**Background**

We supply machine builders, who fit our units into their own assembly machines. Several of them pick up short round parts, turn them through half a turn and set them down. They now use a separate gripper and turning unit, which take too much room. They need one unit that does both: a pneumatic three-jaw gripper with its own rotary drive.

**Goals**

- Hold parts of 25 mm diameter from the outside, centred, with at least 70 N at each finger at 5 bar.
- Give each finger 4 mm of travel.
- Carry 0.3 kg.
- Turn the gripper 180° at 450°/s, with 1.5 N m at the shaft at 5 bar, and stop by itself at both ends.
- Bear 130 N sideways at the part. A part that is held off centre meets one finger first.
- Let customers change fingers from outside with hand tools, and have them return to place.
- Let customers sense the grip from outside later.

**Constraints**

- Volume: 200 a year.
- Air at 3 to 7 bar, filtered to 10 µm, through hoses of 6 mm bore. Valves and throttles stay on the host machine. No electrical parts on the unit.
- It bolts to plates made for size 30 rotary actuators: three M5 threads on a 43 mm circle and a 16 mm pilot, 5 mm high. An 8 mm shaft end with a 1 mm flat must project 13 mm behind the mounting face and turn with the gripper, for the host's angle sensor.
- At most 200 mm from mounting face to finger tips, and within a 110 mm circle at every angle, fittings included but not hoses.
- At most 1 kg.
- Clean, dry indoor machines.
- The maker is a turning and milling shop. It has no casting, and small hand-loaded press moulds are the most tooling this volume can carry.

# The design

**Two air drives on one axis**

The brief asks for two motions, and the height and the 110 mm circle decide how I stack them. I put both on one centre line: a turning drive at the mounting face, a gripper above it, and a collar between them.

For the half turn I compare a rack and pinion with a vane. With about 0.35 N m lost in seals and bearings, I need some 1.86 N m from the air. A rack on a pinion of 10 mm radius then needs 186 N, a 22 mm bore and 31 mm of stroke. With two pistons, the rack's length and end caps it is nearly 100 mm across, before any fittings on its ends. A vane in a chamber Ø37 x 26 round a Ø15 hub has 11 x 26 = 286 mm² at a mean radius of 13 mm. At 5 bar that gives 143 N x 13 mm = 1.86 N m, in a housing of Ø50 x 40. The vane wins.

An acetal stopper fills half of the ring. It divides the chamber and ends the swing at 180°, where rubber bumpers on the vane meet its faces. Hub and vane are one piece of 42CrMo4, with a nitrile jacket moulded round the vane. A closed nitrile frame seals the stopper against hub, bore and both end walls.

I limit the energy at the stops to 0.02 J. Head and payload have about 2.2 x 10⁻⁴ kg m² by estimate, so 450°/s (7.85 rad/s) brings 0.007 J. Customers do open throttles fully, so each actuator port ends in a fixed 0.6 mm orifice. I estimate that it holds the turn to 690°/s and 0.016 J.

**A part 125 mm out on an 8 mm shaft**

The side load sizes the bearings. The middle of the pocket is 125 mm above the actuator's front face. A ball bearing set flush in that face would leave no depth for the shaft seal, and would stand only 38.5 mm from the rear bush. I put a 608 bearing in a boss on the housing lid, up inside the collar. It now stands 44.5 mm from the bush, and the overhang from bearing to part is 122 mm.

- 130 N at the part puts 130 x 167 / 44.5 = 488 N on the ball bearing. At 7 bar the air pushes the rotor sideways with up to 473 N, half of it here. The sum is about 720 N, against a static rating of 1370 N.
- The sintered bush carries about 600 N on 8 x 6 mm, or 12 MPa, of some 20 MPa allowed at rest.
- The shaft sees 130 x 122 = 15.9 N m. Its 8 mm section has 50 mm³, so the stress is about 320 MPa. Where the flat and the key's seat begin, inside the collar, about 35 mm³ are left, with at most 430 MPa. At 30 HRC the steel doesn't yield, but fatigue at these notches isn't shown. It must be worked out before release, and the shaft's front thickened if needed.

The collar could sit on the shaft by a set screw alone, but every stop would then work on that screw. A 2 x 2 x 12 key takes the torque instead. 2.1 N m at 7 bar is about 480 N on 8 mm² of the aluminium keyway, or 60 MPa. The M6 screw's dog point stands in a hole in the shaft's flat and only keeps the collar on. The collar's nose rests on the bearing's inner ring, and its rim runs 0.5 mm clear of the lid.

**Getting 70 N out of a wedge**

All three fingers must centre the part, so one piston moves them together. Its stem carries a three-armed plunger. Each arm ends in a sloping T-head that runs in a T-slot of its jaw.

At 30° from the axis, 7.4 mm of piston stroke moves each jaw 4.27 mm. A 32 mm bore gives 402 N at 5 bar, or 402 / 3 / tan 30° = 232 N a jaw without friction. The fingers stand high above their ways, so friction takes about half. I estimate 108 N with the jaws open and 133 N with them shut.

- At 45° the jaw would start from 134 N and keep about 62 N, which is too little.
- At 20° the stroke would be 11.7 mm, and an 8 mm high T-head would run out of its 18.4 mm high jaw.
- A 25 mm bore at 30° would leave about 66 N.

The same height loads the ways. At 7 bar a lip can see 200 N with all three fingers on the part. With the jaws open this acts 33 mm above the wedge, while only about 12.5 mm of jaw is left between nose and rim. That is about 530 N from the nose up against the top cover, before the wedge's own lift. So the cover is 42CrMo4, hardened to 52 HRC and ground. Jaws and plunger are 16MnCr5, case-hardened and ground. The body is aluminium with hard-anodised ways.

The fingers are 6061-T6, milled from 5/8 inch bar. Their lips are bored to 25 mm and fit the part with the jaws 0.5 mm open, so the piston still has stroke left to press with. Two M4 screws from outside hold each finger and two dowels place it.

**Made from bar, with two small moulds**

At 200 a year no casting die pays, and the shop has none. Housing, lid, collar, rear cover, gripper body and piston are turned from 6061-T6 and then milled or drilled. Surfaces that must agree are cut in one chucking: the chamber with its seats, and the cylinder with the stem bore. The top cover is laser-cut. Only the two nitrile seals are moulded, in hand-loaded press moulds.

The piston's magnet alone would leave customers nothing to fix a switch to, so the gripper body has a groove for one, opposite its ports. A 4.1 mm drill goes 25 mm down from the floor of a notch between the jaws, and a 3 mm end mill opens the hole along the side. A round 4 mm switch slides in from the notch, and its own screw clamps it. Under the groove 1.95 mm of wall is left. At 7 bar the wall carries 0.7 x 16 = 11.2 N per mm of height, or 6 MPa there. The thin part lies 2.1 mm inside the full wall's middle, so bending adds at most 38 MPa. The body's thinnest wall, 1.1 mm under the front flat at the cylinder's mouth, sees at most 142 MPa by the same sum. 6061-T6 yields at about 240 MPa.

The lid seats on a cone in the chamber's mouth, and its flange stays 0.15 mm off the housing. If the flange could land first, air would find a way round the vane. Bearing, bush, circlip, O-rings, the piston's X-ring, screws and M5 hose fittings are bought. There are no cables. Two hoses go to the housing and two to the gripper, and the gripper's pair needs a slack loop for the half turn.

**Order of assembly**

The bush and the stopper's dowels are pressed into the housing. The rotor goes in from above, then the stopper with its frame, then the lid. Its three screws are tightened in turn, to an even gap. The bearing is pressed on last and held by a circlip.

In the gripper, the jaws are hooked on the plunger and lowered into the ways together, and the cover closes them in. The piston comes from the rear and is bolted to the stem, and the rear cover shuts the cylinder. The collar's screws are reached only from below, so the collar joins the gripper before both go on the shaft. For service, one set screw frees the whole head.

**Against the brief**

- 25 mm parts, centred: met.
- 70 N a finger: 108 to 133 N estimated at 5 bar; to be tested.
- 4 mm of travel: 4.04 mm as drawn, once the T-slot's play has taken 0.23 mm. About 3.5 mm of it is clearance round a 25 mm part. Only 0.07 mm of piston stroke is left for tolerances, so these must be summed and the stroke lengthened to cover them.
- 0.3 kg: met. 3 x 70 N at a friction of 0.15 holds 31 N, against a weight of 3 N.
- 180° with its own stops: met. The stops' 0.02 J is to be tested.
- 450°/s and 1.5 N m: to be tested, since both rest on seal friction. With 1.51 N m estimated, more friction calls for a taller chamber.
- 130 N sideways: not shown until the shaft's fatigue is worked out. The sums above cover a single load, as long as an off-centre part can give way (see below). In the head, the worst M3 screw of the rear cover carries about 430 N at 7 bar, or 86 MPa.
- Finger change: met, with two screws from outside and dowels that have 0.03 mm of play.
- Grip sensing: the piston carries a ring magnet, and the gripper body has a groove for the customer's switch. The switch's reach through the wall is to be tested. So is whether it tells a held part from an empty grip, since the two lie only 0.9 mm of piston stroke apart.
- Host's plate, shaft end, air and hoses: met with three M5 on 43 mm, a 16 x 5 mm pilot, 13 mm of 8 mm shaft with its flat, barbs for 6 mm hose and the wall sums at 7 bar.
- 200 mm high: met with 175.5 mm. 110 mm circle: met with about 95 mm.
- 1 kg: met with about 0.8 kg by estimate.

Some weak spots stay open, as the buyer hasn't yet agreed to the valves and the give that I ask of the host. After venting, the host must fill the turn's lines through a soft-start valve. Without one I estimate 0.11 J at the stop, well over its limit. If a part is fixed off centre and only one finger meets it, that finger gets the whole piston force, about 3 x 133 = 400 N at 5 bar. That is three times the 130 N rating: it puts some 1,650 N on the bearing, above its static rating, about 26 MPa on the bush, also too much, and about 970 MPa in the shaft, enough to bend it. The host must let such a part give way, or the shaft's front, the bearing and the bush must grow. The grip fades if the air fails, unless the host holds it with a check valve. A falling part could hit a hand, so I make that valve a condition of use; how long it holds the grip on 0.3 kg has to be tested before release. The jaw ways are open to the air, which suits clean machines only. With 70 N a finger, the part also slips at about 0.4 N m, long before the vane stalls, so this unit turns parts but doesn't tighten them.

design.py (build123d, millimetres) builds the pieces and their assembly, and ends with product, the parts list, where each made piece names the folder of its shop programs. Its other words: bodies: what moves as one, the first standing still; joins: how the copies of a body hold; joints: a tree, each at 0 in the pose drawn; flexible: thin and springy; stops: copies that meet at the end of a range; loops: pins that close a linkage; order: each copy with the way it comes from, and how far; show: about six seconds of the product at work; stands: false if it is held, hung or bolted down; mounted: what a wall, door or bench holds; along: threaded on before the wire is fixed; in_place: wound, tied or threaded where it sits; yearly: how many are made in a year; spec: the ratings, loads, sizes and flows of such a product; turn: leaves its place by turning; drives: what moves each axis; tools: tool points with their payload. Part 1 of 2:

FILE: design.py
"""Three-jaw pneumatic gripper, turned through half a turn by a size 30 vane actuator."""
from math import cos, radians, sin, tan

from build123d import *


INCH = 25.4
UP = (Align.CENTER, Align.CENTER, Align.MIN)
DOWN = (Align.CENTER, Align.CENTER, Align.MAX)
FLIP = Rot(180, 0, 0)
PITCH = {2.5: 0.45, 3: 0.5, 4: 0.7, 5: 0.8, 6: 1.0}  # ISO metric coarse
CLEAR = {2.5: 2.9, 3: 3.4, 4: 4.5}  # ISO 273 clearance holes
SINK = {2.5: 5.5, 4: 9.0}  # 90 degree countersinks for ISO 7046 and ISO 10642 heads
THIRDS = (0, 120, 240)
EDGE, BREAK = 0.5, 0.3  # lead-in chamfers, and broken edges
SLIP, PRESS = 0.03, 0.02  # a dowel's loose and tight hole, over and under its size
SPIGOT_PLAY = 0.05
RING_GROOVE_W = 2  # for O-rings of 1.5 cord
SQUEEZE = 0.3  # how far the moulded seals stand into the walls
LEAD_W, LEAD_L = 0.5, 1.2  # lead-in of a bore or stem that meets a seal

# Air ports: M5 x 0.8 on a spot face
PORT, SPOT_D, SPOT_DEPTH = 5, 9, 0.5
PORT_THREAD, PORT_DRILLED, ORIFICE_D = 4.2, 5.4, 0.6  # the actuator's ports are blind and end in a fixed orifice

# Vane actuator; the stopper lies on its own +x
ACT_D, ACT_H = 50, 40
SHAFT_D, SHAFT_REAR, SHAFT_FRONT = 8, 13, 22  # size 30 shaft
SHAFT_R, SHAFT_SEAT_R = (SHAFT_D - 0.02) / 2, (SHAFT_D + 0.005) / 2  # 8 g6 at the ends once plated, 8 k5 in the ball bearing
SHAFT_FLAT, REAR_FLAT_L, FRONT_FLAT_L = 1, 7, 12
KEY, KEY_L, KEY_SUNK, KEY_FROM_END, KEYWAY_R, KEY_PLAY = 2, 12, 1.2, 1.5, 5, 0.02  # DIN 6885 for an 8 mm shaft, opposite the flat
DOG_D, DOG_L, DOG_HOLE_D, DOG_HOLE_DEPTH = 4, 3, 4.2, 1.2  # the set screw's point stands in a hole in the flat
PILOT_D, PILOT_H = 16, 5  # size 30 pilot
PILOT_R = (PILOT_D - 0.05) / 2  # 16 h9 once anodised
MOUNT, MOUNT_R, MOUNT_THREAD, MOUNT_DRILLED = 5, 21.5, 6.3, 7.6  # size 30 mounting, 3 x M5 on 43
MOUNT_ANGLES = (60, 180, 300)
CHAMBER_D, CHAMBER_H = 37, 26
END_WALL = (ACT_H - CHAMBER_H) / 2
LID_SEAT_D, LID_SPIGOT_H = 38.4, 4.5
LID_GROOVE_D, LID_GROOVE_Z, LID_RING = 36, 2.6, (35, 1.5)
LID_GAP = 0.15  # the lid's flange stands clear of the housing's rim, so the screws press its cone shut
LID_T, HOUSING_H = END_WALL - LID_SPIGOT_H, ACT_H - END_WALL + LID_SPIGOT_H - LID_GAP
LID_SCREW, LID_SCREW_L, LID_SCREW_R, LID_THREAD, LID_DRILLED = 2.5, 8, 21.8, 6.4, 7.8
JOURNAL_D, JOURNAL_END_D, GLAND_BORE, GLAND_LEAD = 10, 9.5, 10.2, 0.2
GLAND_D, GLAND_DEPTH, SHAFT_RING = 12.65, 2, (10, 1.5)  # a closed groove in each end wall, 12% squeeze
BEARING_D, BEARING_W, INNER_RING_D, OUTER_RING_BORE = 22, 7, 12.5, 13  # 608
BEARING_DEPTH, BEARING_RELIEF_D, BEARING_BOSS_D, BEARING_BOSS_H = 6, 19, 28, 8.5  # the front bearing stands in a boss under the collar
SEAT_R = (BEARING_D + 0.01) / 2  # 22 H7
CLIP_D, CLIP_T, CLIP_GROOVE_W, CLIP_BACK, CLIP_LUG, CLIP_EYE = 23, 1, 1.1, 2.5, 4.2, 2  # DIN 472 for a 22 bore
BUSH_D, BUSH_L, BUSH_BORE = 10, 6, SHAFT_D + 0.02  # the rear bearing, flush in the pilot
BUSH_OVER = 0.03  # ISO 2795: the bush is sold as 8 F7 x 10 s7, for a seat of 10 H7
HUB_D, VANE_T, VANE_ROOT_R, RUBBER_T, RIM_W = 15, 3.5, 6.5, 1.5, 2.4
VANE_R, VANE_H = CHAMBER_D / 2 - RUBBER_T, CHAMBER_H - 2 * RUBBER_T
JACKET_T, JACKET_FROM, JACKET_GAP, RING_RELIEF = 1, 10, 0.4, 0.6  # the rubber round the vane
PAD_R, PAD_W, PAD_H, PAD_T, PAD_PITCH = 13.8, 5.5, 8, 0.5, 13  # two bumpers on each flank
STOP_FACE = VANE_T / 2 + JACKET_T + PAD_T
STOP_IN_R, STOP_OUT_R, STOP_H, STOP_CORNER_R = HUB_D / 2 + 0.2, CHAMBER_D / 2 - 0.15, CHAMBER_H - 0.25, 6
STOP_PIN, STOP_PIN_L, STOP_PIN_R, STOP_PIN_ANGLES = 4, 32, 12.5, (-55, 55)
STOP_PIN_IN = (STOP_PIN_L - CHAMBER_H) / 2
FRAME_GROOVE_W, FRAME_W = 3.2, 2.3
CHANNEL_R, CHANNEL_W, CHANNEL_CUTTER, CHANNEL_FROM, CHANNEL_TO = 16, 5, 20, 45, 100
ACT_PORT_ANGLE = 49  # each side of the stopper
ACT_ANGLE, VANE_ANGLE, SWING = 215, 90, 180  # where stopper and vane stand
ACT_Z = SHAFT_REAR
ACT_MID, ACT_TOP = ACT_Z + ACT_H / 2, ACT_Z + ACT_H
SHAFT_L = ACT_TOP + SHAFT_FRONT

# Gripper body; the first jaw and the ports lie on its own +x
HEAD_ANGLE = 30
FRONT = 240  # the jaw that has the flat and the set screw under it
BODY_D, BODY_Z, BODY_H = 44.4, 89.5, 67.2
BODY_TOP = BODY_Z + BODY_H
BORE_D, BORE_H = 32, 30.5
ENTRY_D, ENTRY_H = 33, 9.3  # wider than the piston's seal until past the closing port
NOTCH_W, NOTCH_ROOT_R, NOTCH_DEPTH = 9.8, 11.5, 29.4
FLAT_R, FLAT_H = 17.6, 33
GRIP_PORTS = (6.5, 27.5)  # above the body's rear face
SWITCH_ANGLE, SWITCH_R, SWITCH_D, SWITCH_MOUTH, SWITCH_L = 180, 20, 4.1, 3, 25  # groove for a round 4 mm switch, down from the notch opposite the ports
WAY_W, WAY_H, WAY_LEAD_IN, RIM_ARC = 14.5, 18.5, 0.4, 26  # the floor's rim is chamfered over this arc
WAY_Z = BODY_TOP - WAY_H
STEM_D, STEM_GROOVE_D, STEM_GROOVE_DOWN, STEM_RING = 8, 10.5, 22.5, (8, 1.5)
COVER_T, COVER_BREAK = 2.3, 0.2
COVER_SCREW, COVER_SCREW_X, COVER_SCREW_Y = 2.5, 15.4, 10.6
COVER_SCREW_L, COVER_THREAD, COVER_DRILLED = 8, 6.6, 8

# Rear cover and collar
REAR_T, REAR_SPIGOT_H = 8, 4
REAR_Z = BODY_Z - REAR_T
REAR_GROOVE_D, REAR_RING = 30.6, (30, 1.5)
REAR_SCREW, REAR_SCREW_L, REAR_SCREW_R, REAR_THREAD, REAR_DRILLED = 3, 12, 19.3, 8.2, 9.5
REAR_POCKET_W, REAR_POCKET_H = 6.6, 3.2
BETWEEN_JAWS = (60, 180, 300)
FACE_R, FACE_SCREW, FACE_SCREW_L, FACE_ENGAGED, FACE_THREAD, FACE_DRILLED = 12, 4, 16, 6, 7.2, 8.5
DOWEL, DOWEL_L, DOWEL_ANGLES = 3, 10, (0, 120)
COLLAR_D, COLLAR_TOP_D, COLLAR_H, COLLAR_LAND, COLLAR_RIM_R = 60, 46.2, 31.5, 1.5, 0.6
COLLAR_Z = ACT_TOP + 0.5
BEARING_FACE = CHAMBER_H / 2 + BEARING_DEPTH
BEARING_END = BEARING_FACE + BEARING_W
COLLAR_SEAT, COLLAR_NOSE = REAR_Z - COLLAR_Z, ACT_MID + BEARING_END - COLLAR_Z
RELIEF_D, NOSE_D, MOAT_D, MOAT_H, FACE_CBORE_D = 50, 12, 34, 8.5, 8  # room for the lid's screws and boss; the nose bears on the inner ring
FACE_CBORE_H = COLLAR_SEAT - FACE_SCREW_L + FACE_ENGAGED
SET_Z, SET_ACCESS_D = 18, 6.5
SET_SCREW, SET_SCREW_L, SET_THREAD_R = 6, 12, 15
DOG_FLOOR = SHAFT_D / 2 - SHAFT_FLAT - DOG_HOLE_DEPTH

# Piston and wedge
STROKE, WEDGE_ANGLE = 7.4, 30
SLOPE = tan(radians(WEDGE_ANGLE))
JAW_TRAVEL = STROKE * SLOPE
PISTON_Z = BODY_Z + REAR_SPIGOT_H + STROKE
PISTON_H = BODY_Z + BORE_H - PISTON_Z
PISTON_D, BOSS_D, SKIRT_FROM, SKIRT_H = 31.8, 14, 5, 7
XRING_GROOVE_D, XRING_GROOVE_W, XRING_CORD = 27.6, 3, 2.62  # AS568-121
MAGNET_D, MAGNET_BORE, MAGNET_T = 30, 20, 3
STEM_R, SOCKET_R = (STEM_D - 0.08) / 2, (STEM_D - 0.03) / 2  # the stem leaves room for its chrome and the bore's anodising
SOCKET_DEPTH, BOLT, BOLT_L, BOLT_CBORE_D, BOLT_CBORE_H = 3, 4, 16, 8, 8
WASHER_D, WASHER_T, STEM_THREAD, STEM_DRILLED = 7, 1, 8, 10
PLUNGER_Z = PISTON_Z + PISTON_H - SOCKET_DEPTH
ARM_T, ARM_H, ARM_HUB_R, ARM_ROOT_R, TEE_W, TEE_T = 4, 8, 4.2, 2.2, 8, 2.5
NECK_D, NECK_W = 7.6, 1.5  # run-out for the grinding wheel
ARM_ABOVE_WAY = 10  # with the jaws shut
STEM_L = WAY_Z + ARM_ABOVE_WAY - PLUNGER_Z
TEE_PLAY, TEE_SIDE_PLAY = 0.2, 0.4
# T-heads and T-slots have square inside corners, as the T-slot cutter leaves them

# Jaw and finger, in radii from the centre line with the jaws shut
JAW_W, JAW_H = WAY_W - 0.08, WAY_H - 0.06  # room for the ways' anodising
JAW_NOSE, NOSE_CHAMFER = 4.6, 2  # the chamfer blunts the T-slot's lips
JAW_FACE = BODY_D / 2 + 0.5
SLOT_FOOT = 6.9  # where the back of the T-slot meets the jaw's sole
TEE_FOOT = SLOT_FOOT + ARM_ABOVE_WAY * SLOPE - TEE_PLAY / cos(radians(WEDGE_ANGLE))
FINGER_SCREW = 4
FINGER_SCREW_L, JAW_THREAD, JAW_DRILLED = 12, 6.5, 7.6
FINGER_HOLES = ((-3.2, 10.8), (3.2, 4.1))  # across, and above the jaw's sole
FINGER_DOWELS, FINGER_DOWEL_L = ((3.4, 14.5), (-3.4, 3.5)), 6
FINGER_W, FINGER_BACK, LEG_END = 5 / 8 * INCH, 29.3, -0.7  # the leg keeps a land under its lower countersink
BRIDGE_UNDER, BRIDGE_TOP, FLOOR, LIP_TOP = 21.8, 29.7, 29, 50.3  # above the jaw's sole
BACK_CHAMFER_H, BACK_CHAMFER_ANGLE = 4.6, 41
POCKET_R, MOUTH_R, MOUTH_H = 12, 12.8, 4
PART_D = 25  # the lips are bored to the part, with the jaws standing a little open
LIP_SHIFT = PART_D / 2 - POCKET_R
LIP_ROOT_R, LIP_KNEE_R, LIP_KNEE_H, LIP_TIP_R, LIP_CORNER_R, STEP_R = 15.9, 14.7, 5, 13.8, 2.5, 23
ROOT_BLEND_R, SHOULDER_BREAK = 0.8, 0.5
POINT_X, POINT_R = 0.9, 7  # the floors meet on 120 degree mitres

# Fittings, along their own z from the spot face
STUD_L, STUD_BORE, GASKET_T = 3, 2.5, 0.7
HEX_AF, HEX_L = 9, 8.6
ELBOW_D, ELBOW_REACH, ELBOW_LEG, ELBOW_BORE = 7.6, 18.8, 17, 5.4
BARB_PITCH, BARB_H = 4, 0.4
STUB_D, STUB_L, STUB_NOSE_R = 7.6, 8.5, 3
STUB_NECK_D, STUB_NECK_FROM, STUB_NECK_L = 6.6, 1, 3  # the hose closes in behind the bead
TURN_ROLL, GRIP_ROLLS = 10, (26, -90)  # of each barb from upright


def polar(r, angle):
    return r * cos(radians(angle)), r * sin(radians(angle))


def around(r, angles):
    return [polar(r, a) for a in angles]


def cover_holes():
    return [tuple(Vector(COVER_SCREW_X, side * COVER_SCREW_Y).rotate(Axis.Z, a))[:2] for a in THIRDS for side in (-1, 1)]


def half_section(points):
    """A sketch in radius and height, to be revolved about z."""
    with BuildSketch(Plane.XZ) as section:
        with BuildLine():
            Polyline(*points, close=True)
        make_face()
    return section.sketch


def facing(angle, r, z):
    """The plane at radius r that looks outward, with its x upward."""
    return Plane(origin=(*polar(r, angle), z), x_dir=(0, 0, 1), z_dir=(*polar(1, angle), 0))


def underside(z):
    return Plane(origin=(0, 0, z), x_dir=(1, 0, 0), z_dir=(0, 0, -1))


def drilled_hole(d, depth):
    Cylinder(d / 2, depth, align=DOWN, mode=Mode.SUBTRACT)


def tapped_hole(d, thread, drilled):
    drilled_hole(d, thread)
    drilled_hole(d - PITCH[d], drilled)


def sunk_hole(d, depth):
    CounterSinkHole(CLEAR[d] / 2, SINK[d] / 2, depth, counter_sink_angle=90)


def dowel_hole(d, depth):
    """Reamed to depth, over a pilot drill that goes 1 further."""
    drilled_hole(d, depth)
    drilled_hole(round(d - 0.2, 1), depth + 1)


def air_port(angle, outside_r, z, wall, blind=False):
    with Locations(facing(angle, outside_r - SPOT_DEPTH, z)):
        Cylinder(SPOT_D / 2, 2, align=UP, mode=Mode.SUBTRACT)
        if blind:
            tapped_hole(PORT, PORT_THREAD, PORT_DRILLED)
        drilled_hole(ORIFICE_D if blind else PORT, wall)


def notches(z):
    """The three notches between the jaws, shared by the body and its cover."""
    with BuildSketch(Plane.XY.offset(z)) as plan:
        with PolarLocations(NOTCH_ROOT_R + BODY_D / 4, 3, start_angle=BETWEEN_JAWS[0]):
            SlotOverall(BODY_D / 2, NOTCH_W)
    return plan.sketch


def wedge_plane(x, z):
    """The plane of the slope through (x, z): its x runs across the jaw, its z points to the centre line."""
    return Plane(origin=(x, 0, z), x_dir=(0, -1, 0), z_dir=(-cos(radians(WEDGE_ANGLE)), 0, sin(radians(WEDGE_ANGLE))))


# Turned outlines, in radius and height
def gland_bore(face, way, depth):
    """The shaft's way through an end wall, from the chamber's face outward."""
    return [(GLAND_BORE / 2 + GLAND_LEAD, face), (GLAND_BORE / 2, face + way * GLAND_LEAD), (GLAND_BORE / 2, face + way * depth)]


BUSH_SEAT_R, BUSH_DEPTH = BUSH_D / 2, END_WALL + PILOT_H - BUSH_L
BUSH_SEAT = [(BUSH_SEAT_R + BREAK, -PILOT_H), (BUSH_SEAT_R, BREAK - PILOT_H), (BUSH_SEAT_R, END_WALL - BUSH_DEPTH + EDGE)]
HOUSING_OUTSIDE = [(PILOT_R - EDGE, -PILOT_H), (PILOT_R, EDGE - PILOT_H), (PILOT_R, 0), (ACT_D / 2 - EDGE, 0), (ACT_D / 2, EDGE), (ACT_D / 2, HOUSING_H)]
CHAMBER_BORE = [(LID_SEAT_D / 2 + 0.4, HOUSING_H), (LID_SEAT_D / 2, HOUSING_H - 0.8), (LID_SEAT_D / 2, END_WALL + CHAMBER_H + LEAD_L), (CHAMBER_D / 2, END_WALL + CHAMBER_H), (CHAMBER_D / 2, END_WALL)]
LID_SPIGOT_R, LID_TOP = (LID_SEAT_D - SPIGOT_PLAY) / 2, END_WALL + BEARING_BOSS_H
LID_CONE_H = LEAD_L * (2 * LID_SPIGOT_R - CHAMBER_D) / (LID_SEAT_D - CHAMBER_D)  # the cone seats in the chamber's lead-in, so no gap leads air round the vane
LID_INSIDE = [(CHAMBER_D / 2, 0), (LID_SPIGOT_R, LID_CONE_H), (LID_SPIGOT_R, LID_SPIGOT_H), (ACT_D / 2, LID_SPIGOT_H)]
LID_OUTSIDE = [(BEARING_BOSS_D / 2 - EDGE, LID_TOP), (BEARING_BOSS_D / 2, LID_TOP - EDGE), (BEARING_BOSS_D / 2, END_WALL), (ACT_D / 2, END_WALL)]
BEARING_SEAT = [(SEAT_R + EDGE, LID_TOP), (SEAT_R, LID_TOP - EDGE), (SEAT_R, BEARING_DEPTH), (BEARING_RELIEF_D / 2, BEARING_DEPTH), (BEARING_RELIEF_D / 2, BEARING_DEPTH - EDGE)]
CLIP_GROOVE_Z = BEARING_DEPTH + BEARING_W + CLIP_T / 2
REAR_JOURNAL = CHAMBER_H / 2 + BUSH_DEPTH - 1


def shaft_end(length, journal, seat=()):
    """One end of the vane shaft from its tip to the vane, in heights from the vane's middle; the seal's journal has a lead-in."""
    return [(SHAFT_R - EDGE, length), (SHAFT_R, length - EDGE), *(seat or [(SHAFT_R, journal)]),
            (JOURNAL_END_D / 2, journal), (JOURNAL_D / 2, journal - 0.8), (JOURNAL_D / 2, VANE_H / 2), (VANE_R, VANE_H / 2)]


FRONT_L, REAR_L = SHAFT_L - ACT_MID, ACT_MID
FRONT_END = shaft_end(FRONT_L, BEARING_FACE, [(SHAFT_R, BEARING_END + EDGE), (SHAFT_SEAT_R, BEARING_END), (SHAFT_SEAT_R, BEARING_FACE)])
REAR_END = [(r, -z) for r, z in shaft_end(REAR_L, REAR_JOURNAL)]
KEY_Z, DOG_Z = FRONT_L - KEY_FROM_END - KEY_L / 2, COLLAR_Z + SET_Z - ACT_MID
COLLAR_OUTSIDE = [(COLLAR_D / 2 - EDGE, 0), (COLLAR_D / 2, EDGE), (COLLAR_D / 2, COLLAR_LAND), (COLLAR_TOP_D / 2, COLLAR_H)]
CUP_R = BODY_D / 2 + SPIGOT_PLAY  # the dowels locate and the cup only leads in
COLLAR_CUP = [(CUP_R + BREAK, COLLAR_H), (CUP_R, COLLAR_H - BREAK), (CUP_R, COLLAR_SEAT)]
COLLAR_RELIEF = [(RELIEF_D / 2 + EDGE, 0), (RELIEF_D / 2, EDGE), (RELIEF_D / 2, COLLAR_NOSE)]
COLLAR_BORE_R = SHAFT_D / 2 + 0.01
COLLAR_BORE = [(COLLAR_BORE_R + BREAK, COLLAR_NOSE), (COLLAR_BORE_R, COLLAR_NOSE + BREAK), (COLLAR_BORE_R, COLLAR_SEAT)]
CYLINDER_BORE = [(ENTRY_D / 2 + 0.4, 0), (ENTRY_D / 2, 0.8), (ENTRY_D / 2, ENTRY_H), (BORE_D / 2, ENTRY_H + LEAD_L), (BORE_D / 2, BORE_H)]
BODY_RIM = [(BODY_D / 2 - BREAK, BODY_H), (BODY_D / 2, BODY_H - BREAK)]
REAR_SPIGOT_R = ENTRY_D / 2 - SPIGOT_PLAY  # with room for the anodising
REAR_OUTSIDE = [(REAR_SPIGOT_R - 0.3, REAR_T + REAR_SPIGOT_H), (REAR_SPIGOT_R, REAR_T + REAR_SPIGOT_H - 0.3), (REAR_SPIGOT_R, REAR_T), (BODY_D / 2, REAR_T), (BODY_D / 2, 0.3), (BODY_D / 2 - 0.3, 0)]
SKIRT_TO, MAGNET_SEAT_R = SKIRT_FROM + SKIRT_H, (MAGNET_BORE - 0.1) / 2
PISTON_FRONT = [(BOSS_D / 2 - EDGE, PISTON_H), (BOSS_D / 2, PISTON_H - EDGE), (BOSS_D / 2, SKIRT_TO + MAGNET_T + EDGE), (MAGNET_SEAT_R - EDGE, SKIRT_TO + MAGNET_T + EDGE),
                (MAGNET_SEAT_R, SKIRT_TO + MAGNET_T), (MAGNET_SEAT_R, SKIRT_TO), (PISTON_D / 2 - EDGE, SKIRT_TO), (PISTON_D / 2, SKIRT_TO - EDGE)]
PISTON_REAR = [(BOSS_D / 2 - EDGE, 0), (BOSS_D / 2, EDGE), (BOSS_D / 2, SKIRT_FROM), (PISTON_D / 2 - EDGE, SKIRT_FROM), (PISTON_D / 2, SKIRT_FROM + EDGE)]
LIP_OUTSIDE = [(LIP_TIP_R, LIP_TOP), (LIP_KNEE_R, LIP_TOP - LIP_KNEE_H), (LIP_ROOT_R, FLOOR)]
LIP_INSIDE = [(MOUTH_R + LIP_SHIFT, LIP_TOP), (PART_D / 2, LIP_TOP - MOUTH_H), (PART_D / 2, FLOOR)]  # about the part's centre


def groove(inner_d, outer_d, middle, width):
    return half_section([(inner_d / 2, middle - width / 2), (outer_d / 2, middle - width / 2), (outer_d / 2, middle + width / 2), (inner_d / 2, middle + width / 2)])


def make_vane_housing():
    """The rear, deep piece of the actuator's housing: chamber, rear shaft seal, the bush's seat and both ports."""
    with BuildPart() as housing:
        revolve(half_section(HOUSING_OUTSIDE + CHAMBER_BORE + gland_bore(END_WALL, -1, BUSH_DEPTH - EDGE) + BUSH_SEAT[::-1]), Axis.Z)
        revolve(groove(JOURNAL_D, GLAND_D, END_WALL - GLAND_DEPTH, RING_GROOVE_W), Axis.Z, mode=Mode.SUBTRACT)
        with Locations(Plane.XY.offset(HOUSING_H)), Locations(*around(LID_SCREW_R, THIRDS)):
            tapped_hole(LID_SCREW, LID_THREAD, LID_DRILLED)
        with Locations(Plane.XY.offset(END_WALL)), Locations(*around(STOP_PIN_R, STOP_PIN_ANGLES)):
            dowel_hole(STOP_PIN - PRESS, STOP_PIN_IN)
        with Locations(underside(0)), Locations(*around(MOUNT_R, MOUNT_ANGLES)):
            tapped_hole(MOUNT, MOUNT_THREAD, MOUNT_DRILLED)
        for side in (-1, 1):
            air_port(side * ACT_PORT_ANGLE, ACT_D / 2, ACT_H / 2, (ACT_D - CHAMBER_D) / 2, blind=True)
    return housing.part


def make_housing_lid():
    """Closes the chamber with an O-ring and carries the front bearing; a push on the rear shaft lifts it off. z = 0 is the chamber's face."""
    with BuildPart() as lid:
        revolve(half_section(LID_INSIDE + LID_OUTSIDE[::-1] + BEARING_SEAT + gland_bore(0, 1, BEARING_DEPTH - EDGE)[::-1]), Axis.Z)
        revolve(groove(JOURNAL_D, GLAND_D, GLAND_DEPTH, RING_GROOVE_W), Axis.Z, mode=Mode.SUBTRACT)
        revolve(groove(LID_GROOVE_D, LID_SEAT_D, LID_GROOVE_Z, RING_GROOVE_W), Axis.Z, mode=Mode.SUBTRACT)
        revolve(groove(BEARING_D, CLIP_D, CLIP_GROOVE_Z, CLIP_GROOVE_W), Axis.Z, mode=Mode.SUBTRACT)
        with Locations(Plane.XY.offset(END_WALL)), Locations(*around(LID_SCREW_R, THIRDS)):
            drilled_hole(CLEAR[LID_SCREW], LID_T)
        with Locations(underside(0)), Locations(*around(STOP_PIN_R, STOP_PIN_ANGLES)):
            dowel_hole(STOP_PIN + SLIP, STOP_PIN_IN + 0.5)
    return lid.part


def vane_plan():
    """Hub and vane as seen along the shaft, with the vane on +x."""
    with BuildSketch() as plan:
        Circle(HUB_D / 2)
        Rectangle(CHAMBER_D / 2, VANE_T, align=(Align.MIN, Align.CENTER))
        fillet([v for v in plan.vertices() if 0 < v.X < HUB_D / 2], VANE_ROOT_R)
    return plan.sketch


def key_outline():
    """The key's outline on the floor of its seat in the vane shaft."""
    with BuildSketch(facing(0, SHAFT_D / 2 - KEY_SUNK, KEY_Z)) as outline:
        SlotOverall(KEY_L, KEY)
    return outline.sketch


def make_vane_shaft():
    """Double-ended shaft with its vane in one piece; z = 0 is the vane's middle."""
    with BuildPart() as shaft:
        revolve(half_section([(0, FRONT_L), *FRONT_END, *REAR_END[::-1], (0, -REAR_L)]), Axis.Z)
        extrude(vane_plan(), SHAFT_L, both=True, mode=Mode.INTERSECT)
        for end, length in ((FRONT_L, FRONT_FLAT_L), (-REAR_L, REAR_FLAT_L)):
            with Locations((-SHAFT_D / 2, 0, end)):
                Box(2 * SHAFT_FLAT, SHAFT_D, 2 * length, mode=Mode.SUBTRACT)
        with Locations(facing(180, SHAFT_D / 2 - SHAFT_FLAT, DOG_Z)):
            drilled_hole(DOG_HOLE_D, DOG_HOLE_DEPTH)
        extrude(key_outline(), KEY, mode=Mode.SUBTRACT)
    return shaft.part


def make_vane_seal():
    """Nitrile of 70 Shore, moulded round the vane as a jacket, with a bead on its three edges, bumpers on its flanks and a ring on each end of the hub."""
    top, ring_r, outward_x = CHAMBER_H / 2 + SQUEEZE, HUB_D / 2 - SQUEEZE, (Align.MIN, Align.CENTER, Align.CENTER)
    with BuildPart() as seal:
        Box(CHAMBER_D / 2 + SQUEEZE, RIM_W, 2 * top, align=outward_x)
        fillet([e for e in seal.edges() if e.center().X > 1 and abs(e.center().Y) > 1], 1)
        with BuildSketch():
            Rectangle(CHAMBER_D / 2, VANE_T + 2 * JACKET_T, align=outward_x[:2])
            Circle(CHAMBER_D / 2 - JACKET_GAP, mode=Mode.INTERSECT)
        extrude(amount=CHAMBER_H / 2 - JACKET_GAP, both=True)
        with BuildSketch(Plane.XZ):
            with Locations((PAD_R, 0)), GridLocations(0, PAD_PITCH, 1, 2):
                RectangleRounded(PAD_W, PAD_H, 1)
        extrude(amount=STOP_FACE, both=True)
        # The rings' faces lie wholly on the end walls. Their rims start flush with the hub and draw in, so only their bulge meets the stopper's seal
        rim = [(0, top), (ring_r, top), (ring_r, VANE_H / 2 + RING_RELIEF), (HUB_D / 2, VANE_H / 2)]
        bore = [(0, top), (JOURNAL_D / 2 + RING_RELIEF, top), (JOURNAL_D / 2, top - RING_RELIEF)]
        for outline, mode in ((rim, Mode.ADD), (bore, Mode.SUBTRACT)):
            revolve(half_section(outline + [(r, -z) for r, z in outline[::-1]]), Axis.Z, mode=mode)
        Box(2 * JACKET_FROM, HUB_D, VANE_H, mode=Mode.SUBTRACT)
        with BuildSketch():
            add(vane_plan())
            Circle(VANE_R, mode=Mode.INTERSECT)
        extrude(amount=VANE_H / 2, both=True, mode=Mode.SUBTRACT)
    return seal.part


def stopper_plan():
    with BuildSketch() as plan:
        Circle(STOP_OUT_R)
        Circle(STOP_IN_R, mode=Mode.SUBTRACT)
        split(bisect_by=Plane.YZ.offset(STOP_FACE))
        fillet([v for v in plan.vertices() if v.X < 2 * STOP_FACE and abs(v.Y) < STOP_IN_R], STOP_CORNER_R)
    return plan.sketch


def frame_outline(grow):
    """The section of the chamber on +x, grown all round."""
    with BuildSketch(Plane.XZ) as outline:
        with Locations(((HUB_D + CHAMBER_D) / 4, 0)):
            Rectangle((CHAMBER_D - HUB_D) / 2 + 2 * grow, CHAMBER_H + 2 * grow)
    return outline.sketch


def make_stopper():
    """Divides the chamber and ends the swing; a channel leads each port to one of its faces."""
    with BuildPart() as stopper:
        extrude(stopper_plan(), STOP_H / 2, both=True)
        extrude(frame_outline(1) - frame_outline(-RUBBER_T), FRAME_GROOVE_W / 2, both=True, mode=Mode.SUBTRACT)
        with Locations(underside(-STOP_H / 2)), Locations(*around(STOP_PIN_R, STOP_PIN_ANGLES)):
            CounterSinkHole((STOP_PIN + SLIP) / 2, STOP_PIN / 2 + EDGE, counter_sink_angle=90)
        with BuildSketch():
            for side in (-1, 1):
                with BuildLine(mode=Mode.PRIVATE):
                    path = CenterArc((0, 0), CHANNEL_R + CHANNEL_CUTTER / 2, side * CHANNEL_FROM, side * (CHANNEL_TO - CHANNEL_FROM))
                SlotArc(path, CHANNEL_CUTTER)
        extrude(amount=CHANNEL_W / 2, both=True, mode=Mode.SUBTRACT)
    return stopper.part


def make_stopper_seal():
    """A closed nitrile frame that seals on hub, bore and both end walls."""
    with BuildPart() as seal:
        extrude(frame_outline(SQUEEZE), FRAME_W / 2, both=True)
        fillet([e for e in seal.edges() if abs(e.center().Y) > 1], 0.6)
        extrude(frame_outline(-RUBBER_T), FRAME_W, both=True, mode=Mode.SUBTRACT)
    return seal.part


def make_ring(outside, bore, height):
    with BuildPart() as ring:
        Cylinder(outside / 2, height, align=UP)
        Hole(bore / 2)
    return ring.part


def make_collar():
    """Carries the gripper on the actuator's shaft: the key turns it, and the set screw's dog point keeps it on."""
    with BuildPart() as collar:
        with BuildSketch(Plane.XZ) as section:
            Polygon(*COLLAR_OUTSIDE, *COLLAR_CUP, *COLLAR_BORE[::-1], *COLLAR_RELIEF[::-1], align=None)
            fillet(section.vertices().sort_by_distance((COLLAR_TOP_D / 2, COLLAR_H, 0))[0], COLLAR_RIM_R)
        revolve(axis=Axis.Z)
        revolve(groove(NOSE_D, MOAT_D, MOAT_H / 2, MOAT_H), Axis.Z, mode=Mode.SUBTRACT)
        with Locations(Rot(0, 0, FRONT - 180)):
            Box(KEYWAY_R, KEY + KEY_PLAY, COLLAR_H, align=(Align.MIN, Align.CENTER, Align.MIN), mode=Mode.SUBTRACT)
        with Locations(Plane.XY.offset(COLLAR_SEAT)):
            with Locations(*around(FACE_R, DOWEL_ANGLES)):
                dowel_hole(DOWEL + SLIP, DOWEL_L / 2 + 0.5)
            with Locations(*around(FACE_R, BETWEEN_JAWS)):
                drilled_hole(CLEAR[FACE_SCREW], COLLAR_SEAT)
        with Locations(Plane.XY.offset(FACE_CBORE_H)), Locations(*around(FACE_R, BETWEEN_JAWS)):
            drilled_hole(FACE_CBORE_D, FACE_CBORE_H)
        with Locations(facing(FRONT, SET_THREAD_R, SET_Z)):
            Cylinder(SET_ACCESS_D / 2, COLLAR_D / 2, align=UP, mode=Mode.SUBTRACT)
            drilled_hole(SET_SCREW, SET_THREAD_R)
    return collar.part


def make_rear_cover():
    """Closes the cylinder and is the gripper's mounting face."""
    with BuildPart() as cover:
        revolve(half_section([(0, REAR_T + REAR_SPIGOT_H), *REAR_OUTSIDE, (0, 0)]), Axis.Z)
        revolve(groove(REAR_GROOVE_D, ENTRY_D, REAR_T + REAR_SPIGOT_H / 2, RING_GROOVE_W), Axis.Z, mode=Mode.SUBTRACT)
        with BuildSketch():
            with PolarLocations(REAR_SCREW_R + REAR_POCKET_W / 2, 3, start_angle=BETWEEN_JAWS[0]):
                SlotCenterToCenter(REAR_POCKET_W, REAR_POCKET_W)
        extrude(amount=REAR_POCKET_H, mode=Mode.SUBTRACT)
        with Locations(Plane.XY.offset(REAR_T)), Locations(*around(REAR_SCREW_R, BETWEEN_JAWS)):
            drilled_hole(CLEAR[REAR_SCREW], REAR_T)
        with Locations(underside(0)):
            with Locations(*around(FACE_R, BETWEEN_JAWS)):
                tapped_hole(FACE_SCREW, FACE_THREAD, FACE_DRILLED)
            with Locations(*around(FACE_R, [-a for a in DOWEL_ANGLES])):
                dowel_hole(DOWEL - PRESS, DOWEL_L / 2)
    return cover.part


def make_gripper_body():
    """Cylinder below, three jaw ways above."""
    with BuildPart() as body:
        revolve(half_section([*BODY_RIM, (BODY_D / 2, 0), *CYLINDER_BORE, (STEM_D / 2, BORE_H), (STEM_D / 2, BODY_H)]), Axis.Z)
        revolve(groove(STEM_D - 1, STEM_GROOVE_D, BODY_H - STEM_GROOVE_DOWN, RING_GROOVE_W), Axis.Z, mode=Mode.SUBTRACT)
        extrude(notches(BODY_H), -NOTCH_DEPTH, mode=Mode.SUBTRACT)
        with BuildSketch(Plane.XY.offset(BODY_H)):
            with PolarLocations(0, 3):
                Rectangle(BODY_D, WAY_W, align=(Align.MIN, Align.CENTER))
        extrude(amount=-WAY_H, mode=Mode.SUBTRACT)
        chamfer([e for e in body.edges().group_by(Axis.Z)[-1].filter_by(GeomType.LINE) if e.length > BODY_D / 3], WAY_LEAD_IN)
        for angle in THIRDS:
            rim = half_section([(r, z - WAY_H) for r, z in [*BODY_RIM, (BODY_D / 2, BODY_H)]])
            revolve(rim.rotate(Axis.Z, angle - RIM_ARC / 2), Axis.Z, RIM_ARC, mode=Mode.SUBTRACT)
        with Locations(Plane.XY.offset(BODY_H - WAY_H)):
            CounterSinkHole(STEM_D / 2, STEM_D / 2 + EDGE, 1, counter_sink_angle=90)
        with Locations(facing(FRONT, FLAT_R, FLAT_H / 2)):
            Box(FLAT_H, BODY_D, BODY_D, align=UP, mode=Mode.SUBTRACT)
        with Locations(Plane.XY.offset(BODY_H)), Locations(*cover_holes()):
            tapped_hole(COVER_SCREW, COVER_THREAD, COVER_DRILLED)
        with Locations(underside(0)), Locations(*around(REAR_SCREW_R, BETWEEN_JAWS)):
            tapped_hole(REAR_SCREW, REAR_THREAD, REAR_DRILLED)
        for z in GRIP_PORTS:
            air_port(0, BODY_D / 2, z, (BODY_D - BORE_D) / 2)
        with Locations((*polar(SWITCH_R, SWITCH_ANGLE), BODY_H - NOTCH_DEPTH)):
            drilled_hole(SWITCH_D, SWITCH_L)
        with BuildSketch(facing(SWITCH_ANGLE, SWITCH_R, BODY_H - NOTCH_DEPTH)):
            SlotOverall(2 * (SWITCH_L - 1), SWITCH_MOUTH)  # its upper half lies in the open notch
        extrude(amount=BODY_D / 4, mode=Mode.SUBTRACT)
    return body.part


def make_top_cover():
    """One notched plate, hardened and ground; it is the top of all three ways, and holds down the jaws' noses against the grip."""
    with BuildPart() as cover:
        Cylinder(BODY_D / 2, COVER_T, align=UP)
        extrude(notches(0), COVER_T, mode=Mode.SUBTRACT)
        chamfer(cover.edges().group_by(Axis.Z)[-1], COVER_BREAK)
        with Locations(Plane.XY.offset(COVER_T)), Locations(*cover_holes()):
            sunk_hole(COVER_SCREW, COVER_T)
    return cover.part


def make_piston():
    """Its two bosses end the stroke and keep the skirt off the ports."""
    with BuildPart() as piston:
        revolve(half_section([(0, PISTON_H), *PISTON_FRONT, *PISTON_REAR[::-1], (0, 0)]), Axis.Z)
        revolve(groove(XRING_GROOVE_D, BORE_D, SKIRT_FROM + SKIRT_H / 2, XRING_GROOVE_W), Axis.Z, mode=Mode.SUBTRACT)
        with Locations(Plane.XY.offset(PISTON_H)):
            CounterSinkHole(SOCKET_R, SOCKET_R + 0.3, SOCKET_DEPTH, counter_sink_angle=90)
        with Locations(underside(0)):
            CounterBoreHole(CLEAR[BOLT] / 2, BOLT_CBORE_D / 2, BOLT_CBORE_H)
    return piston.part


def make_plunger_arm():
    """One arm with its sloping T-head, on z = 0."""
    with BuildPart() as arm:
        Box(TEE_FOOT + ARM_H * SLOPE, TEE_W, ARM_H, align=(Align.MIN, Align.CENTER, Align.MIN))
        split(bisect_by=wedge_plane(TEE_FOOT, 0))
        with BuildSketch(wedge_plane(TEE_FOOT, 0).offset(TEE_T)):
            with Locations((-(ARM_T + TEE_W) / 2, 0), ((ARM_T + TEE_W) / 2, 0)):
                Rectangle(TEE_W, 4 * ARM_H)
        extrude(amount=2 * TEE_FOOT, mode=Mode.SUBTRACT)
    return arm.part


def spider_plan():
    """Hub and arms as seen along the stem."""
    with BuildSketch() as plan:
        Circle(ARM_HUB_R)
        with PolarLocations(0, 3):
            Rectangle(2 * ARM_HUB_R, ARM_T, align=(Align.MIN, Align.CENTER))
        fillet([v for v in plan.vertices() if abs(Vector(v).length - ARM_HUB_R) < 1e-3], ARM_ROOT_R)
    return plan.sketch


def make_plunger():
    """Three-armed wedge on the piston's stem; z = 0 is the stem's end."""
    arm = make_plunger_arm()
    with BuildPart() as plunger:
        revolve(half_section([(0, 0), (STEM_R - LEAD_W, 0), (STEM_R, LEAD_L), (STEM_R, STEM_L), (0, STEM_L)]), Axis.Z)
        revolve(groove(NECK_D, STEM_D, STEM_L - NECK_W / 2, NECK_W), Axis.Z, mode=Mode.SUBTRACT)
        extrude(Pos(0, 0, STEM_L) * spider_plan(), ARM_H)
        with Locations((0, 0, STEM_L)), PolarLocations(0, 3):
            add(arm)
        with Locations(underside(0)):
            tapped_hole(BOLT, STEM_THREAD, STEM_DRILLED)
    return plunger.part


def make_master_jaw():
    """Slides in its way, hooked on the plunger by a sloping T-slot; x is the radius, z = 0 its sole."""
    with BuildPart() as jaw:
        with Locations((JAW_NOSE, 0, 0)):
            Box(JAW_FACE - JAW_NOSE, JAW_W, JAW_H, align=(Align.MIN, Align.CENTER, Align.MIN))
        chamfer(jaw.edges().filter_by(Axis.Y).group_by(Axis.Z)[0].sort_by(Axis.X)[0], NOSE_CHAMFER)
        chamfer(jaw.edges().filter_by(Axis.Y).group_by(Axis.Z)[-1].sort_by(Axis.X)[0], EDGE)
        for width, depth in ((TEE_W, TEE_T + TEE_PLAY), (ARM_T, JAW_FACE)):
            with BuildSketch(wedge_plane(SLOT_FOOT, 0)):
                Rectangle(width + TEE_SIDE_PLAY, 4 * JAW_H)
            extrude(amount=depth, mode=Mode.SUBTRACT)
        with Locations(Plane.YZ.offset(JAW_FACE)), Locations(*FINGER_HOLES):
            tapped_hole(FINGER_SCREW, JAW_THREAD, JAW_DRILLED)
        with Locations(Plane.YZ.offset(JAW_FACE)), Locations(*FINGER_DOWELS):
            dowel_hole(DOWEL + SLIP, FINGER_DOWEL_L / 2 + 0.5)
    return jaw.part


def finger_plan():
    """The finger from above: parallel sides, two mitres and a round point."""
    mitre_x = POINT_X + FINGER_W / 2 / tan(radians(60))
    with BuildSketch() as plan:
        Polygon((POINT_X, 0), (mitre_x, -FINGER_W / 2), (FINGER_BACK, -FINGER_W / 2), (FINGER_BACK, FINGER_W / 2), (mitre_x, FINGER_W / 2), align=None)
        fillet(plan.vertices().sort_by(Axis.X)[0], POINT_R)
    return plan.sketch


def finger_back():
    """The finger as seen along its jaw: the lip's top corners are rounded."""
    with BuildSketch(Plane.YZ) as back:
        with Locations((0, LEG_END)):
            Rectangle(FINGER_W, LIP_TOP - LEG_END, align=(Align.CENTER, Align.MIN))
        fillet(back.vertices().group_by(Axis.Y)[-1], LIP_CORNER_R)
    return back.sketch


def make_finger():
    """Leg, bridge, floor and curved lip, in the jaw's coordinates."""
    with BuildPart() as finger:
        with BuildSketch(Plane.XZ) as section:
            Polygon((0, LEG_END), (2 * FINGER_BACK, LEG_END), (2 * FINGER_BACK, BRIDGE_TOP), (STEP_R, BRIDGE_TOP), (STEP_R, FLOOR), *LIP_OUTSIDE[::-1], (0, LIP_TOP), align=None)
            fillet(section.vertices().sort_by_distance((LIP_ROOT_R, FLOOR, 0))[0], ROOT_BLEND_R)
        revolve(axis=Axis.Z)
        pocket = half_section([(0, LIP_TOP), *LIP_INSIDE, (0, FLOOR)])
        revolve(Pos(-LIP_SHIFT, 0, 0) * pocket, Axis((-LIP_SHIFT, 0, 0), (0, 0, 1)), mode=Mode.SUBTRACT)
        extrude(finger_plan(), LIP_TOP, both=True, mode=Mode.INTERSECT)
        extrude(finger_back(), FINGER_BACK, mode=Mode.INTERSECT)
        with Locations((0, 0, BRIDGE_UNDER)):
            Box(2 * JAW_FACE, 2 * FINGER_W, LIP_TOP, align=DOWN, mode=Mode.SUBTRACT)
        with BuildSketch(Plane.XZ):
            Polygon((FINGER_BACK, BRIDGE_TOP - BACK_CHAMFER_H), (FINGER_BACK, BRIDGE_TOP), (FINGER_BACK - BACK_CHAMFER_H * tan(radians(BACK_CHAMFER_ANGLE)), BRIDGE_TOP), align=None)
        extrude(amount=FINGER_W, both=True, mode=Mode.SUBTRACT)
        slope = finger.faces().filter_by(GeomType.PLANE).sort_by_distance((FINGER_BACK + 1, 0, BRIDGE_TOP + 1))[0]
        chamfer(slope.edges().sort_by(Axis.Y)[::3], SHOULDER_BREAK)
        with Locations(Plane.YZ.offset(FINGER_BACK)), Locations(*FINGER_HOLES):
            sunk_hole(FINGER_SCREW, FINGER_BACK - JAW_FACE)
        with Locations(Plane.YZ.offset(JAW_FACE)), Locations(*FINGER_DOWELS), Locations(FLIP):
            dowel_hole(DOWEL - PRESS, FINGER_DOWEL_L / 2)
    return finger.part


# Bought parts
def hex_socket(top, across_flats, depth):
    with BuildSketch(Plane.XY.offset(top - depth)) as socket:
        RegularPolygon(across_flats / 2, 6, major_radius=False)
    return socket.sketch


def make_cap_screw(d, length):
    """ISO 4762."""
    head, key = {2.5: (4.5, 2), 3: (5.5, 2.5), 4: (7, 3)}[d]
    with BuildPart() as screw:
        revolve(half_section([(0, d), (head / 2 - 0.25, d), (head / 2, d - 0.25), (head / 2, 0), (d / 2, 0), (d / 2, 0.4 - length), (d / 2 - 0.4, -length), (0, -length)]), Axis.Z)
        extrude(hex_socket(d, key, 0.55 * d), d, mode=Mode.SUBTRACT)
    return screw.part


def sunk_shank(d, head_h, length):
    return [(d / 2, -head_h), (d / 2, 0.3 - length), (d / 2 - 0.3, -length), (0, -length)]


def make_finger_screw():
    """ISO 10642."""
    d = FINGER_SCREW
    with BuildPart() as screw:
        revolve(half_section([(0, 0), (1.12 * d, 0), *sunk_shank(d, 0.62 * d, FINGER_SCREW_L)]), Axis.Z)
        extrude(hex_socket(0, 2.5, 0.44 * d), d, mode=Mode.SUBTRACT)
    return screw.part


def make_cross_screw(d, length):
    """ISO 7046 with a PH1 cross recess."""
    head, height = {2.5: (4.7, 1.5)}[d]
    with BuildPart() as screw:
        revolve(half_section([(0, 0), (head / 2, 0), (head / 2, (head - d) / 2 - height), *sunk_shank(d, height, length)]), Axis.Z)
        for plane in (Plane.XZ, Plane.YZ):
            with BuildSketch(plane):
                Polygon((-1.45, 0), (-0.5, -1.6), (0.5, -1.6), (1.45, 0), align=None)
            extrude(amount=0.35, both=True, mode=Mode.SUBTRACT)
        Cone(0.4, 0.9, 1.6, align=DOWN, mode=Mode.SUBTRACT)
    return screw.part


def make_set_screw():
    """ISO 4028, with a dog point."""
    r, body = SET_SCREW / 2, SET_SCREW_L - DOG_L
    with BuildPart() as screw:
        revolve(half_section([(0, 0), (r, 0), (r, r - DOG_D / 2 - body), (DOG_D / 2, -body), (DOG_D / 2, -SET_SCREW_L), (0, -SET_SCREW_L)]), Axis.Z)
        extrude(hex_socket(0, 3, 3.5), SET_SCREW, mode=Mode.SUBTRACT)
    return screw.part


def make_key():
    """DIN 6885 A, in the vane shaft's coordinates."""
    with BuildPart() as key:
        extrude(key_outline(), KEY)
    return key.part


def make_circlip():
    """DIN 472, as it sits in its groove."""
    with BuildPart() as clip:
        with BuildSketch():
            Circle(CLIP_D / 2)
            with Locations((CLIP_BACK / 4, 0)):
                Circle(CLIP_D / 2 - 0.75 * CLIP_BACK, mode=Mode.SUBTRACT)
            Rectangle(CLIP_D, 2 * CLIP_LUG, align=(Align.MIN, Align.CENTER), mode=Mode.SUBTRACT)
            with Locations(*around((CLIP_D - CLIP_LUG) / 2 - 0.05, (-27, 27))):
                Circle(CLIP_LUG / 2)
                Circle(CLIP_EYE / 2, mode=Mode.SUBTRACT)
        extrude(amount=CLIP_T)
    return clip.part


def make_dowel(d, length):
    """ISO 2338."""
    with BuildPart() as pin:
        Cylinder(d / 2, length, align=UP)
        chamfer(pin.edges().filter_by(GeomType.CIRCLE), d / 10)
    return pin.part


def make_o_ring(bore, cord):
    with BuildPart() as ring:
        Torus((bore + cord) / 2, cord / 2)
    return ring.part


def make_x_ring():
    lobe = XRING_CORD / 5
    with BuildPart() as ring:
        with BuildSketch(Plane.XZ):
            with Locations(((XRING_GROOVE_D + BORE_D) / 4, 0)):
                Rectangle(XRING_CORD - 1.2 * lobe, XRING_CORD - 1.2 * lobe)
                with GridLocations(XRING_CORD - 2 * lobe, XRING_CORD - 2 * lobe, 2, 2):
                    Circle(lobe)
        revolve(axis=Axis.Z)
    return ring.part


def make_elbow():
    """Swivel elbow with its gasket; the barb points along +x."""
    r = ELBOW_D / 2
    with BuildPart() as elbow:
        Cylinder(PORT / 2, STUD_L, align=DOWN)
        Cylinder(r, ELBOW_REACH, align=UP)
        with BuildSketch(Plane.XY.offset(GASKET_T)):
            RegularPolygon(HEX_AF / 2, 6, major_radius=False, rotation=30)
        extrude(amount=HEX_L)
        with Locations((0, 0, ELBOW_REACH)):
            Sphere(r + 0.1)
        with BuildSketch(Plane.XY.offset(ELBOW_REACH)):
            barbs = [(ELBOW_LEG - (k + crest) * BARB_PITCH, r if crest else r - BARB_H) for k in range(2) for crest in (0, 1)]
            shoulder = ELBOW_LEG - 2.5 * BARB_PITCH
            Polygon((0, 0), (ELBOW_LEG, 0), *barbs, (ELBOW_LEG - 2 * BARB_PITCH, r - BARB_H), (shoulder, r - BARB_H), (shoulder, r - 0.1), (0, r - 0.1), align=None)
        revolve(axis=Axis((0, 0, ELBOW_REACH), (1, 0, 0)))
        with Locations((0, 0, ELBOW_REACH)):
            drilled_hole(STUD_BORE, ELBOW_REACH + STUD_L)
        with Locations(Plane(origin=(ELBOW_LEG, 0, ELBOW_REACH), z_dir=(1, 0, 0))):
            drilled_hole(ELBOW_BORE, ELBOW_LEG + 1.5)
    return elbow.part


def make_connector():
    """Short straight hose nipple with one round bead; an inside hexagon drives it."""
    with BuildPart() as stub:
        Cylinder(STUB_D / 2, STUB_L, align=UP)
        fillet(stub.edges().sort_by(Axis.Z)[-1], STUB_NOSE_R)
        revolve(groove(STUB_NECK_D, STUB_D + 1, STUB_NECK_FROM + STUB_NECK_L / 2, STUB_NECK_L), Axis.Z, mode=Mode.SUBTRACT)
        Cylinder(PORT / 2, STUD_L, align=DOWN)
        extrude(hex_socket(0, STUD_BORE, STUD_L), STUD_L + STUB_L, mode=Mode.SUBTRACT)
    return stub.part

# Places
ACT, VANE, HEAD = Rot(0, 0, ACT_ANGLE), Pos(0, 0, ACT_MID) * Rot(0, 0, VANE_ANGLE), Rot(0, 0, HEAD_ANGLE)
BOTH_ENDS = [Pos(0, 0, ACT_MID) * FLIP, Pos(0, 0, ACT_MID)]
JAWS = [HEAD * Rot(0, 0, a) * Pos(0, 0, WAY_Z) for a in THIRDS]
TURN_ELBOW = ACT * facing(-ACT_PORT_ANGLE, ACT_D / 2 - SPOT_DEPTH, ACT_MID).location * Rot(0, 0, TURN_ROLL)
TURN_STUB = ACT * facing(ACT_PORT_ANGLE, ACT_D / 2 - SPOT_DEPTH, ACT_MID).location
CLOSE_ELBOW, OPEN_ELBOW = [HEAD * facing(0, BODY_D / 2 - SPOT_DEPTH, BODY_Z + z).location * Rot(0, 0, roll) for z, roll in zip(GRIP_PORTS, GRIP_ROLLS)]

if __name__ == "__main__":
    shaft_ring, stop_pin, dowel, finger_dowel = make_o_ring(*SHAFT_RING), make_dowel(STOP_PIN, STOP_PIN_L), make_dowel(DOWEL, DOWEL_L), make_dowel(DOWEL, FINGER_DOWEL_L)
    lid_screw, finger_screw, cover_screw = make_cap_screw(LID_SCREW, LID_SCREW_L), make_finger_screw(), make_cross_screw(COVER_SCREW, COVER_SCREW_L)
    rear_screw, collar_screw = make_cap_screw(REAR_SCREW, REAR_SCREW_L), make_cap_screw(FACE_SCREW, FACE_SCREW_L)
    jaw, finger, elbow = make_master_jaw(), make_finger(), make_elbow()
    assembly = Compound(children=[
        ACT * Pos(0, 0, ACT_Z) * make_vane_housing(),  # Vane housing-1
        ACT * Pos(0, 0, ACT_TOP - END_WALL) * make_housing_lid(),  # Housing lid-1
        *[ACT * Pos(x, y, ACT_TOP) * lid_screw for x, y in around(LID_SCREW_R, THIRDS)],  # Lid screw
        Pos(0, 0, ACT_TOP - END_WALL + LID_GROOVE_Z) * make_o_ring(*LID_RING),  # Lid O-ring-1
        Pos(0, 0, ACT_MID + BEARING_FACE) * make_ring(BEARING_D, OUTER_RING_BORE, BEARING_W),  # Bearing outer ring-1
        Pos(0, 0, ACT_MID + BEARING_FACE) * make_ring(INNER_RING_D, SHAFT_D, BEARING_W),  # Bearing inner ring-1
        Pos(0, 0, ACT_MID + BEARING_END) * make_circlip(),  # Circlip-1
        Pos(0, 0, ACT_Z - PILOT_H) * make_ring(BUSH_D + BUSH_OVER, BUSH_BORE, BUSH_L),  # Bush-1
        *[end * Pos(0, 0, CHAMBER_H / 2 + GLAND_DEPTH) * shaft_ring for end in BOTH_ENDS],  # Shaft O-ring
        VANE * make_vane_shaft(),  # Vane shaft-1
        VANE * make_vane_seal(),  # Vane seal-1
        VANE * make_key(),  # Key-1
        ACT * Pos(0, 0, ACT_MID) * make_stopper(),  # Stopper-1
        ACT * Pos(0, 0, ACT_MID) * make_stopper_seal(),  # Stopper seal-1
        *[ACT * Pos(x, y, ACT_MID - STOP_PIN_L / 2) * stop_pin for x, y in around(STOP_PIN_R, STOP_PIN_ANGLES)],  # Stopper pin
        TURN_ELBOW * elbow,  # Elbow-1
        TURN_STUB * make_connector(),  # Connector-1
        HEAD * Pos(0, 0, COLLAR_Z) * make_collar(),  # Collar-1
        HEAD * facing(FRONT, DOG_FLOOR + SET_SCREW_L, COLLAR_Z + SET_Z).location * make_set_screw(),  # Set screw-1
        *[HEAD * Pos(x, y, COLLAR_Z + FACE_CBORE_H) * FLIP * collar_screw for x, y in around(FACE_R, BETWEEN_JAWS)],  # Collar screw
        *[HEAD * Pos(x, y, REAR_Z - DOWEL_L / 2) * dowel for x, y in around(FACE_R, DOWEL_ANGLES)],  # Dowel
        HEAD * Pos(0, 0, REAR_Z) * make_rear_cover(),  # Rear cover-1
        Pos(0, 0, BODY_Z + REAR_SPIGOT_H / 2) * make_o_ring(*REAR_RING),  # Rear O-ring-1
        *[HEAD * Pos(x, y, REAR_Z + REAR_POCKET_H) * FLIP * rear_screw for x, y in around(REAR_SCREW_R, BETWEEN_JAWS)],  # Rear screw
        HEAD * Pos(0, 0, BODY_Z) * make_gripper_body(),  # Gripper body-1
        Pos(0, 0, BODY_TOP - STEM_GROOVE_DOWN) * make_o_ring(*STEM_RING),  # Stem O-ring-1
        CLOSE_ELBOW * elbow,  # Elbow-2
        OPEN_ELBOW * elbow,  # Elbow-3
        Pos(0, 0, PISTON_Z) * make_piston(),  # Piston-1
        Pos(0, 0, PISTON_Z + SKIRT_FROM + SKIRT_H / 2) * make_x_ring(),  # Piston seal-1
        Pos(0, 0, PISTON_Z + SKIRT_TO) * make_ring(MAGNET_D, MAGNET_BORE, MAGNET_T),  # Magnet-1
        Pos(0, 0, PISTON_Z + BOLT_CBORE_H - WASHER_T) * make_ring(WASHER_D, BOLT + 0.1, WASHER_T),  # Sealing washer-1
        Pos(0, 0, PISTON_Z + BOLT_CBORE_H - WASHER_T) * FLIP * make_cap_screw(BOLT, BOLT_L),  # Piston bolt-1
        HEAD * Pos(0, 0, PLUNGER_Z) * make_plunger(),  # Plunger-1
        *[place * jaw for place in JAWS],  # Master jaw
        *[place * finger for place in JAWS],  # Finger
        *[place * Plane.YZ.offset(FINGER_BACK).location * Pos(*hole) * finger_screw for place in JAWS for hole in FINGER_HOLES],  # Finger screw
        *[place * Plane.YZ.offset(JAW_FACE - FINGER_DOWEL_L / 2).location * Pos(*hole) * finger_dowel for place in JAWS for hole in FINGER_DOWELS],  # Finger dowel
        HEAD * Pos(0, 0, BODY_TOP) * make_top_cover(),  # Top cover-1
        *[HEAD * Pos(x, y, BODY_TOP + COVER_T) * cover_screw for x, y in cover_holes()],  # Cover screw
    ])


def copies(name, count):
    return [f"{name}-{k + 1}" for k in range(count)]


def pair(name, finger):
    return copies(name, 2 * finger)[-2:]


def made(folder, material, finish):
    return {"folder": folder, "material": material, "finish": finish}


def stud(d, start, end):
    return [{"male": True, "d": d, "pitch": PITCH[d], "from": [0, 0, start], "to": [0, 0, end]}]


def cross_screw(d, length):
    return {"bought": f"ISO 7046 countersunk cross-recess screw M{d}x{length}, 8.8", "material": "steel", "finish": "zinc steel", "grams": 0.3, "threads": stud(d, -1.5, -length)}


def outward(angle):
    return [*polar(1, angle), 0]


ALUMINIUM, CASE_STEEL, NITRILE = "aluminium 6061-T6", "case-hardening steel 16MnCr5", "rubber NBR"
ALLOY_STEEL = "alloy steel 42CrMo4"  # the shaft stays as sold, about 30 HRC; the top cover is hardened to 52
BEARING = "BEARING 608"  # shielded; static rating 1370 N
JAW_ANGLES = [HEAD_ANGLE + a for a in THIRDS]
UPSLOPE = [[*polar(sin(radians(WEDGE_ANGLE)), a), cos(radians(WEDGE_ANGLE))] for a in JAW_ANGLES]
TEE_MIDDLE = [[*polar(TEE_FOOT + ARM_H / 2 * SLOPE - TEE_T / 2, a), PLUNGER_Z + STEM_L + ARM_H / 2] for a in JAW_ANGLES]
TURN_END = ACT_ANGLE - SWING / 2 - VANE_ANGLE
ABOVE, BELOW = [0, 0, 1], [0, 0, -1]
BAR, MOST_BAR = 5, 7
TURN_RATED, GRIP_RATED = 1.5, 350  # N m at the shaft and N at the piston, after friction
GRIP_FORCE, MOST_GRIP = 70, 200  # N at each finger: what is promised, and the most that 7 bar gives
SIDE_LOAD = 130  # N across the pocket: one finger lands first on a part that is held off centre
TOOL_Z = WAY_Z + (FLOOR + LIP_TOP) / 2
BARB = Pos(ELBOW_LEG - 2, 0, ELBOW_REACH)
AIR_WAYS = [
    ([*(TURN_ELBOW * BARB).position], [*polar(VANE_R - 3, VANE_ANGLE + 25), ACT_MID], ORIFICE_D),
    ([*(TURN_STUB * Pos(0, 0, STUB_L - 2)).position], [*polar(VANE_R - 3, VANE_ANGLE - 90), ACT_MID], ORIFICE_D),
    ([*(CLOSE_ELBOW * BARB).position], [-BOSS_D / 2 - 4, 0, PISTON_Z], 2),
    ([*(OPEN_ELBOW * BARB).position], [-BOSS_D / 2 - 4, 0, BODY_Z + BORE_H - 2], 2),
]

# Supply: air at 5 bar (3 to 7) from two 5/2 valves with meter-out throttles on the host machine; there is no electric part.
# The host's check valve keeps the grip if the supply fails; the piston's magnet serves a switch that customers slide into the gripper body's groove.
# All four fittings take hose of 6 mm bore; the two on the gripper need a slack loop for the half turn.
# Turn: Elbow-1 clockwise from above, Connector-1 back; 1.86 N m at 5 bar, of which seals and bush take 0.35.
# The stops are rated for 0.02 J. With the throttles wide open the orifices hold head and payload to 690 deg/s and 0.016 J.
# Grip: Elbow-2 closes with 402 N at the piston, Elbow-3 opens with 377 N; the seals take 25 N, and each lip gets 108 N open to 133 N shut.
# The pocket takes parts from 24.1 to 30.5 across; one of 25 lies on the lips' whole faces.
product = {
    "name": "Three-jaw pneumatic gripper on a vane rotary actuator",
    "yearly": 200,
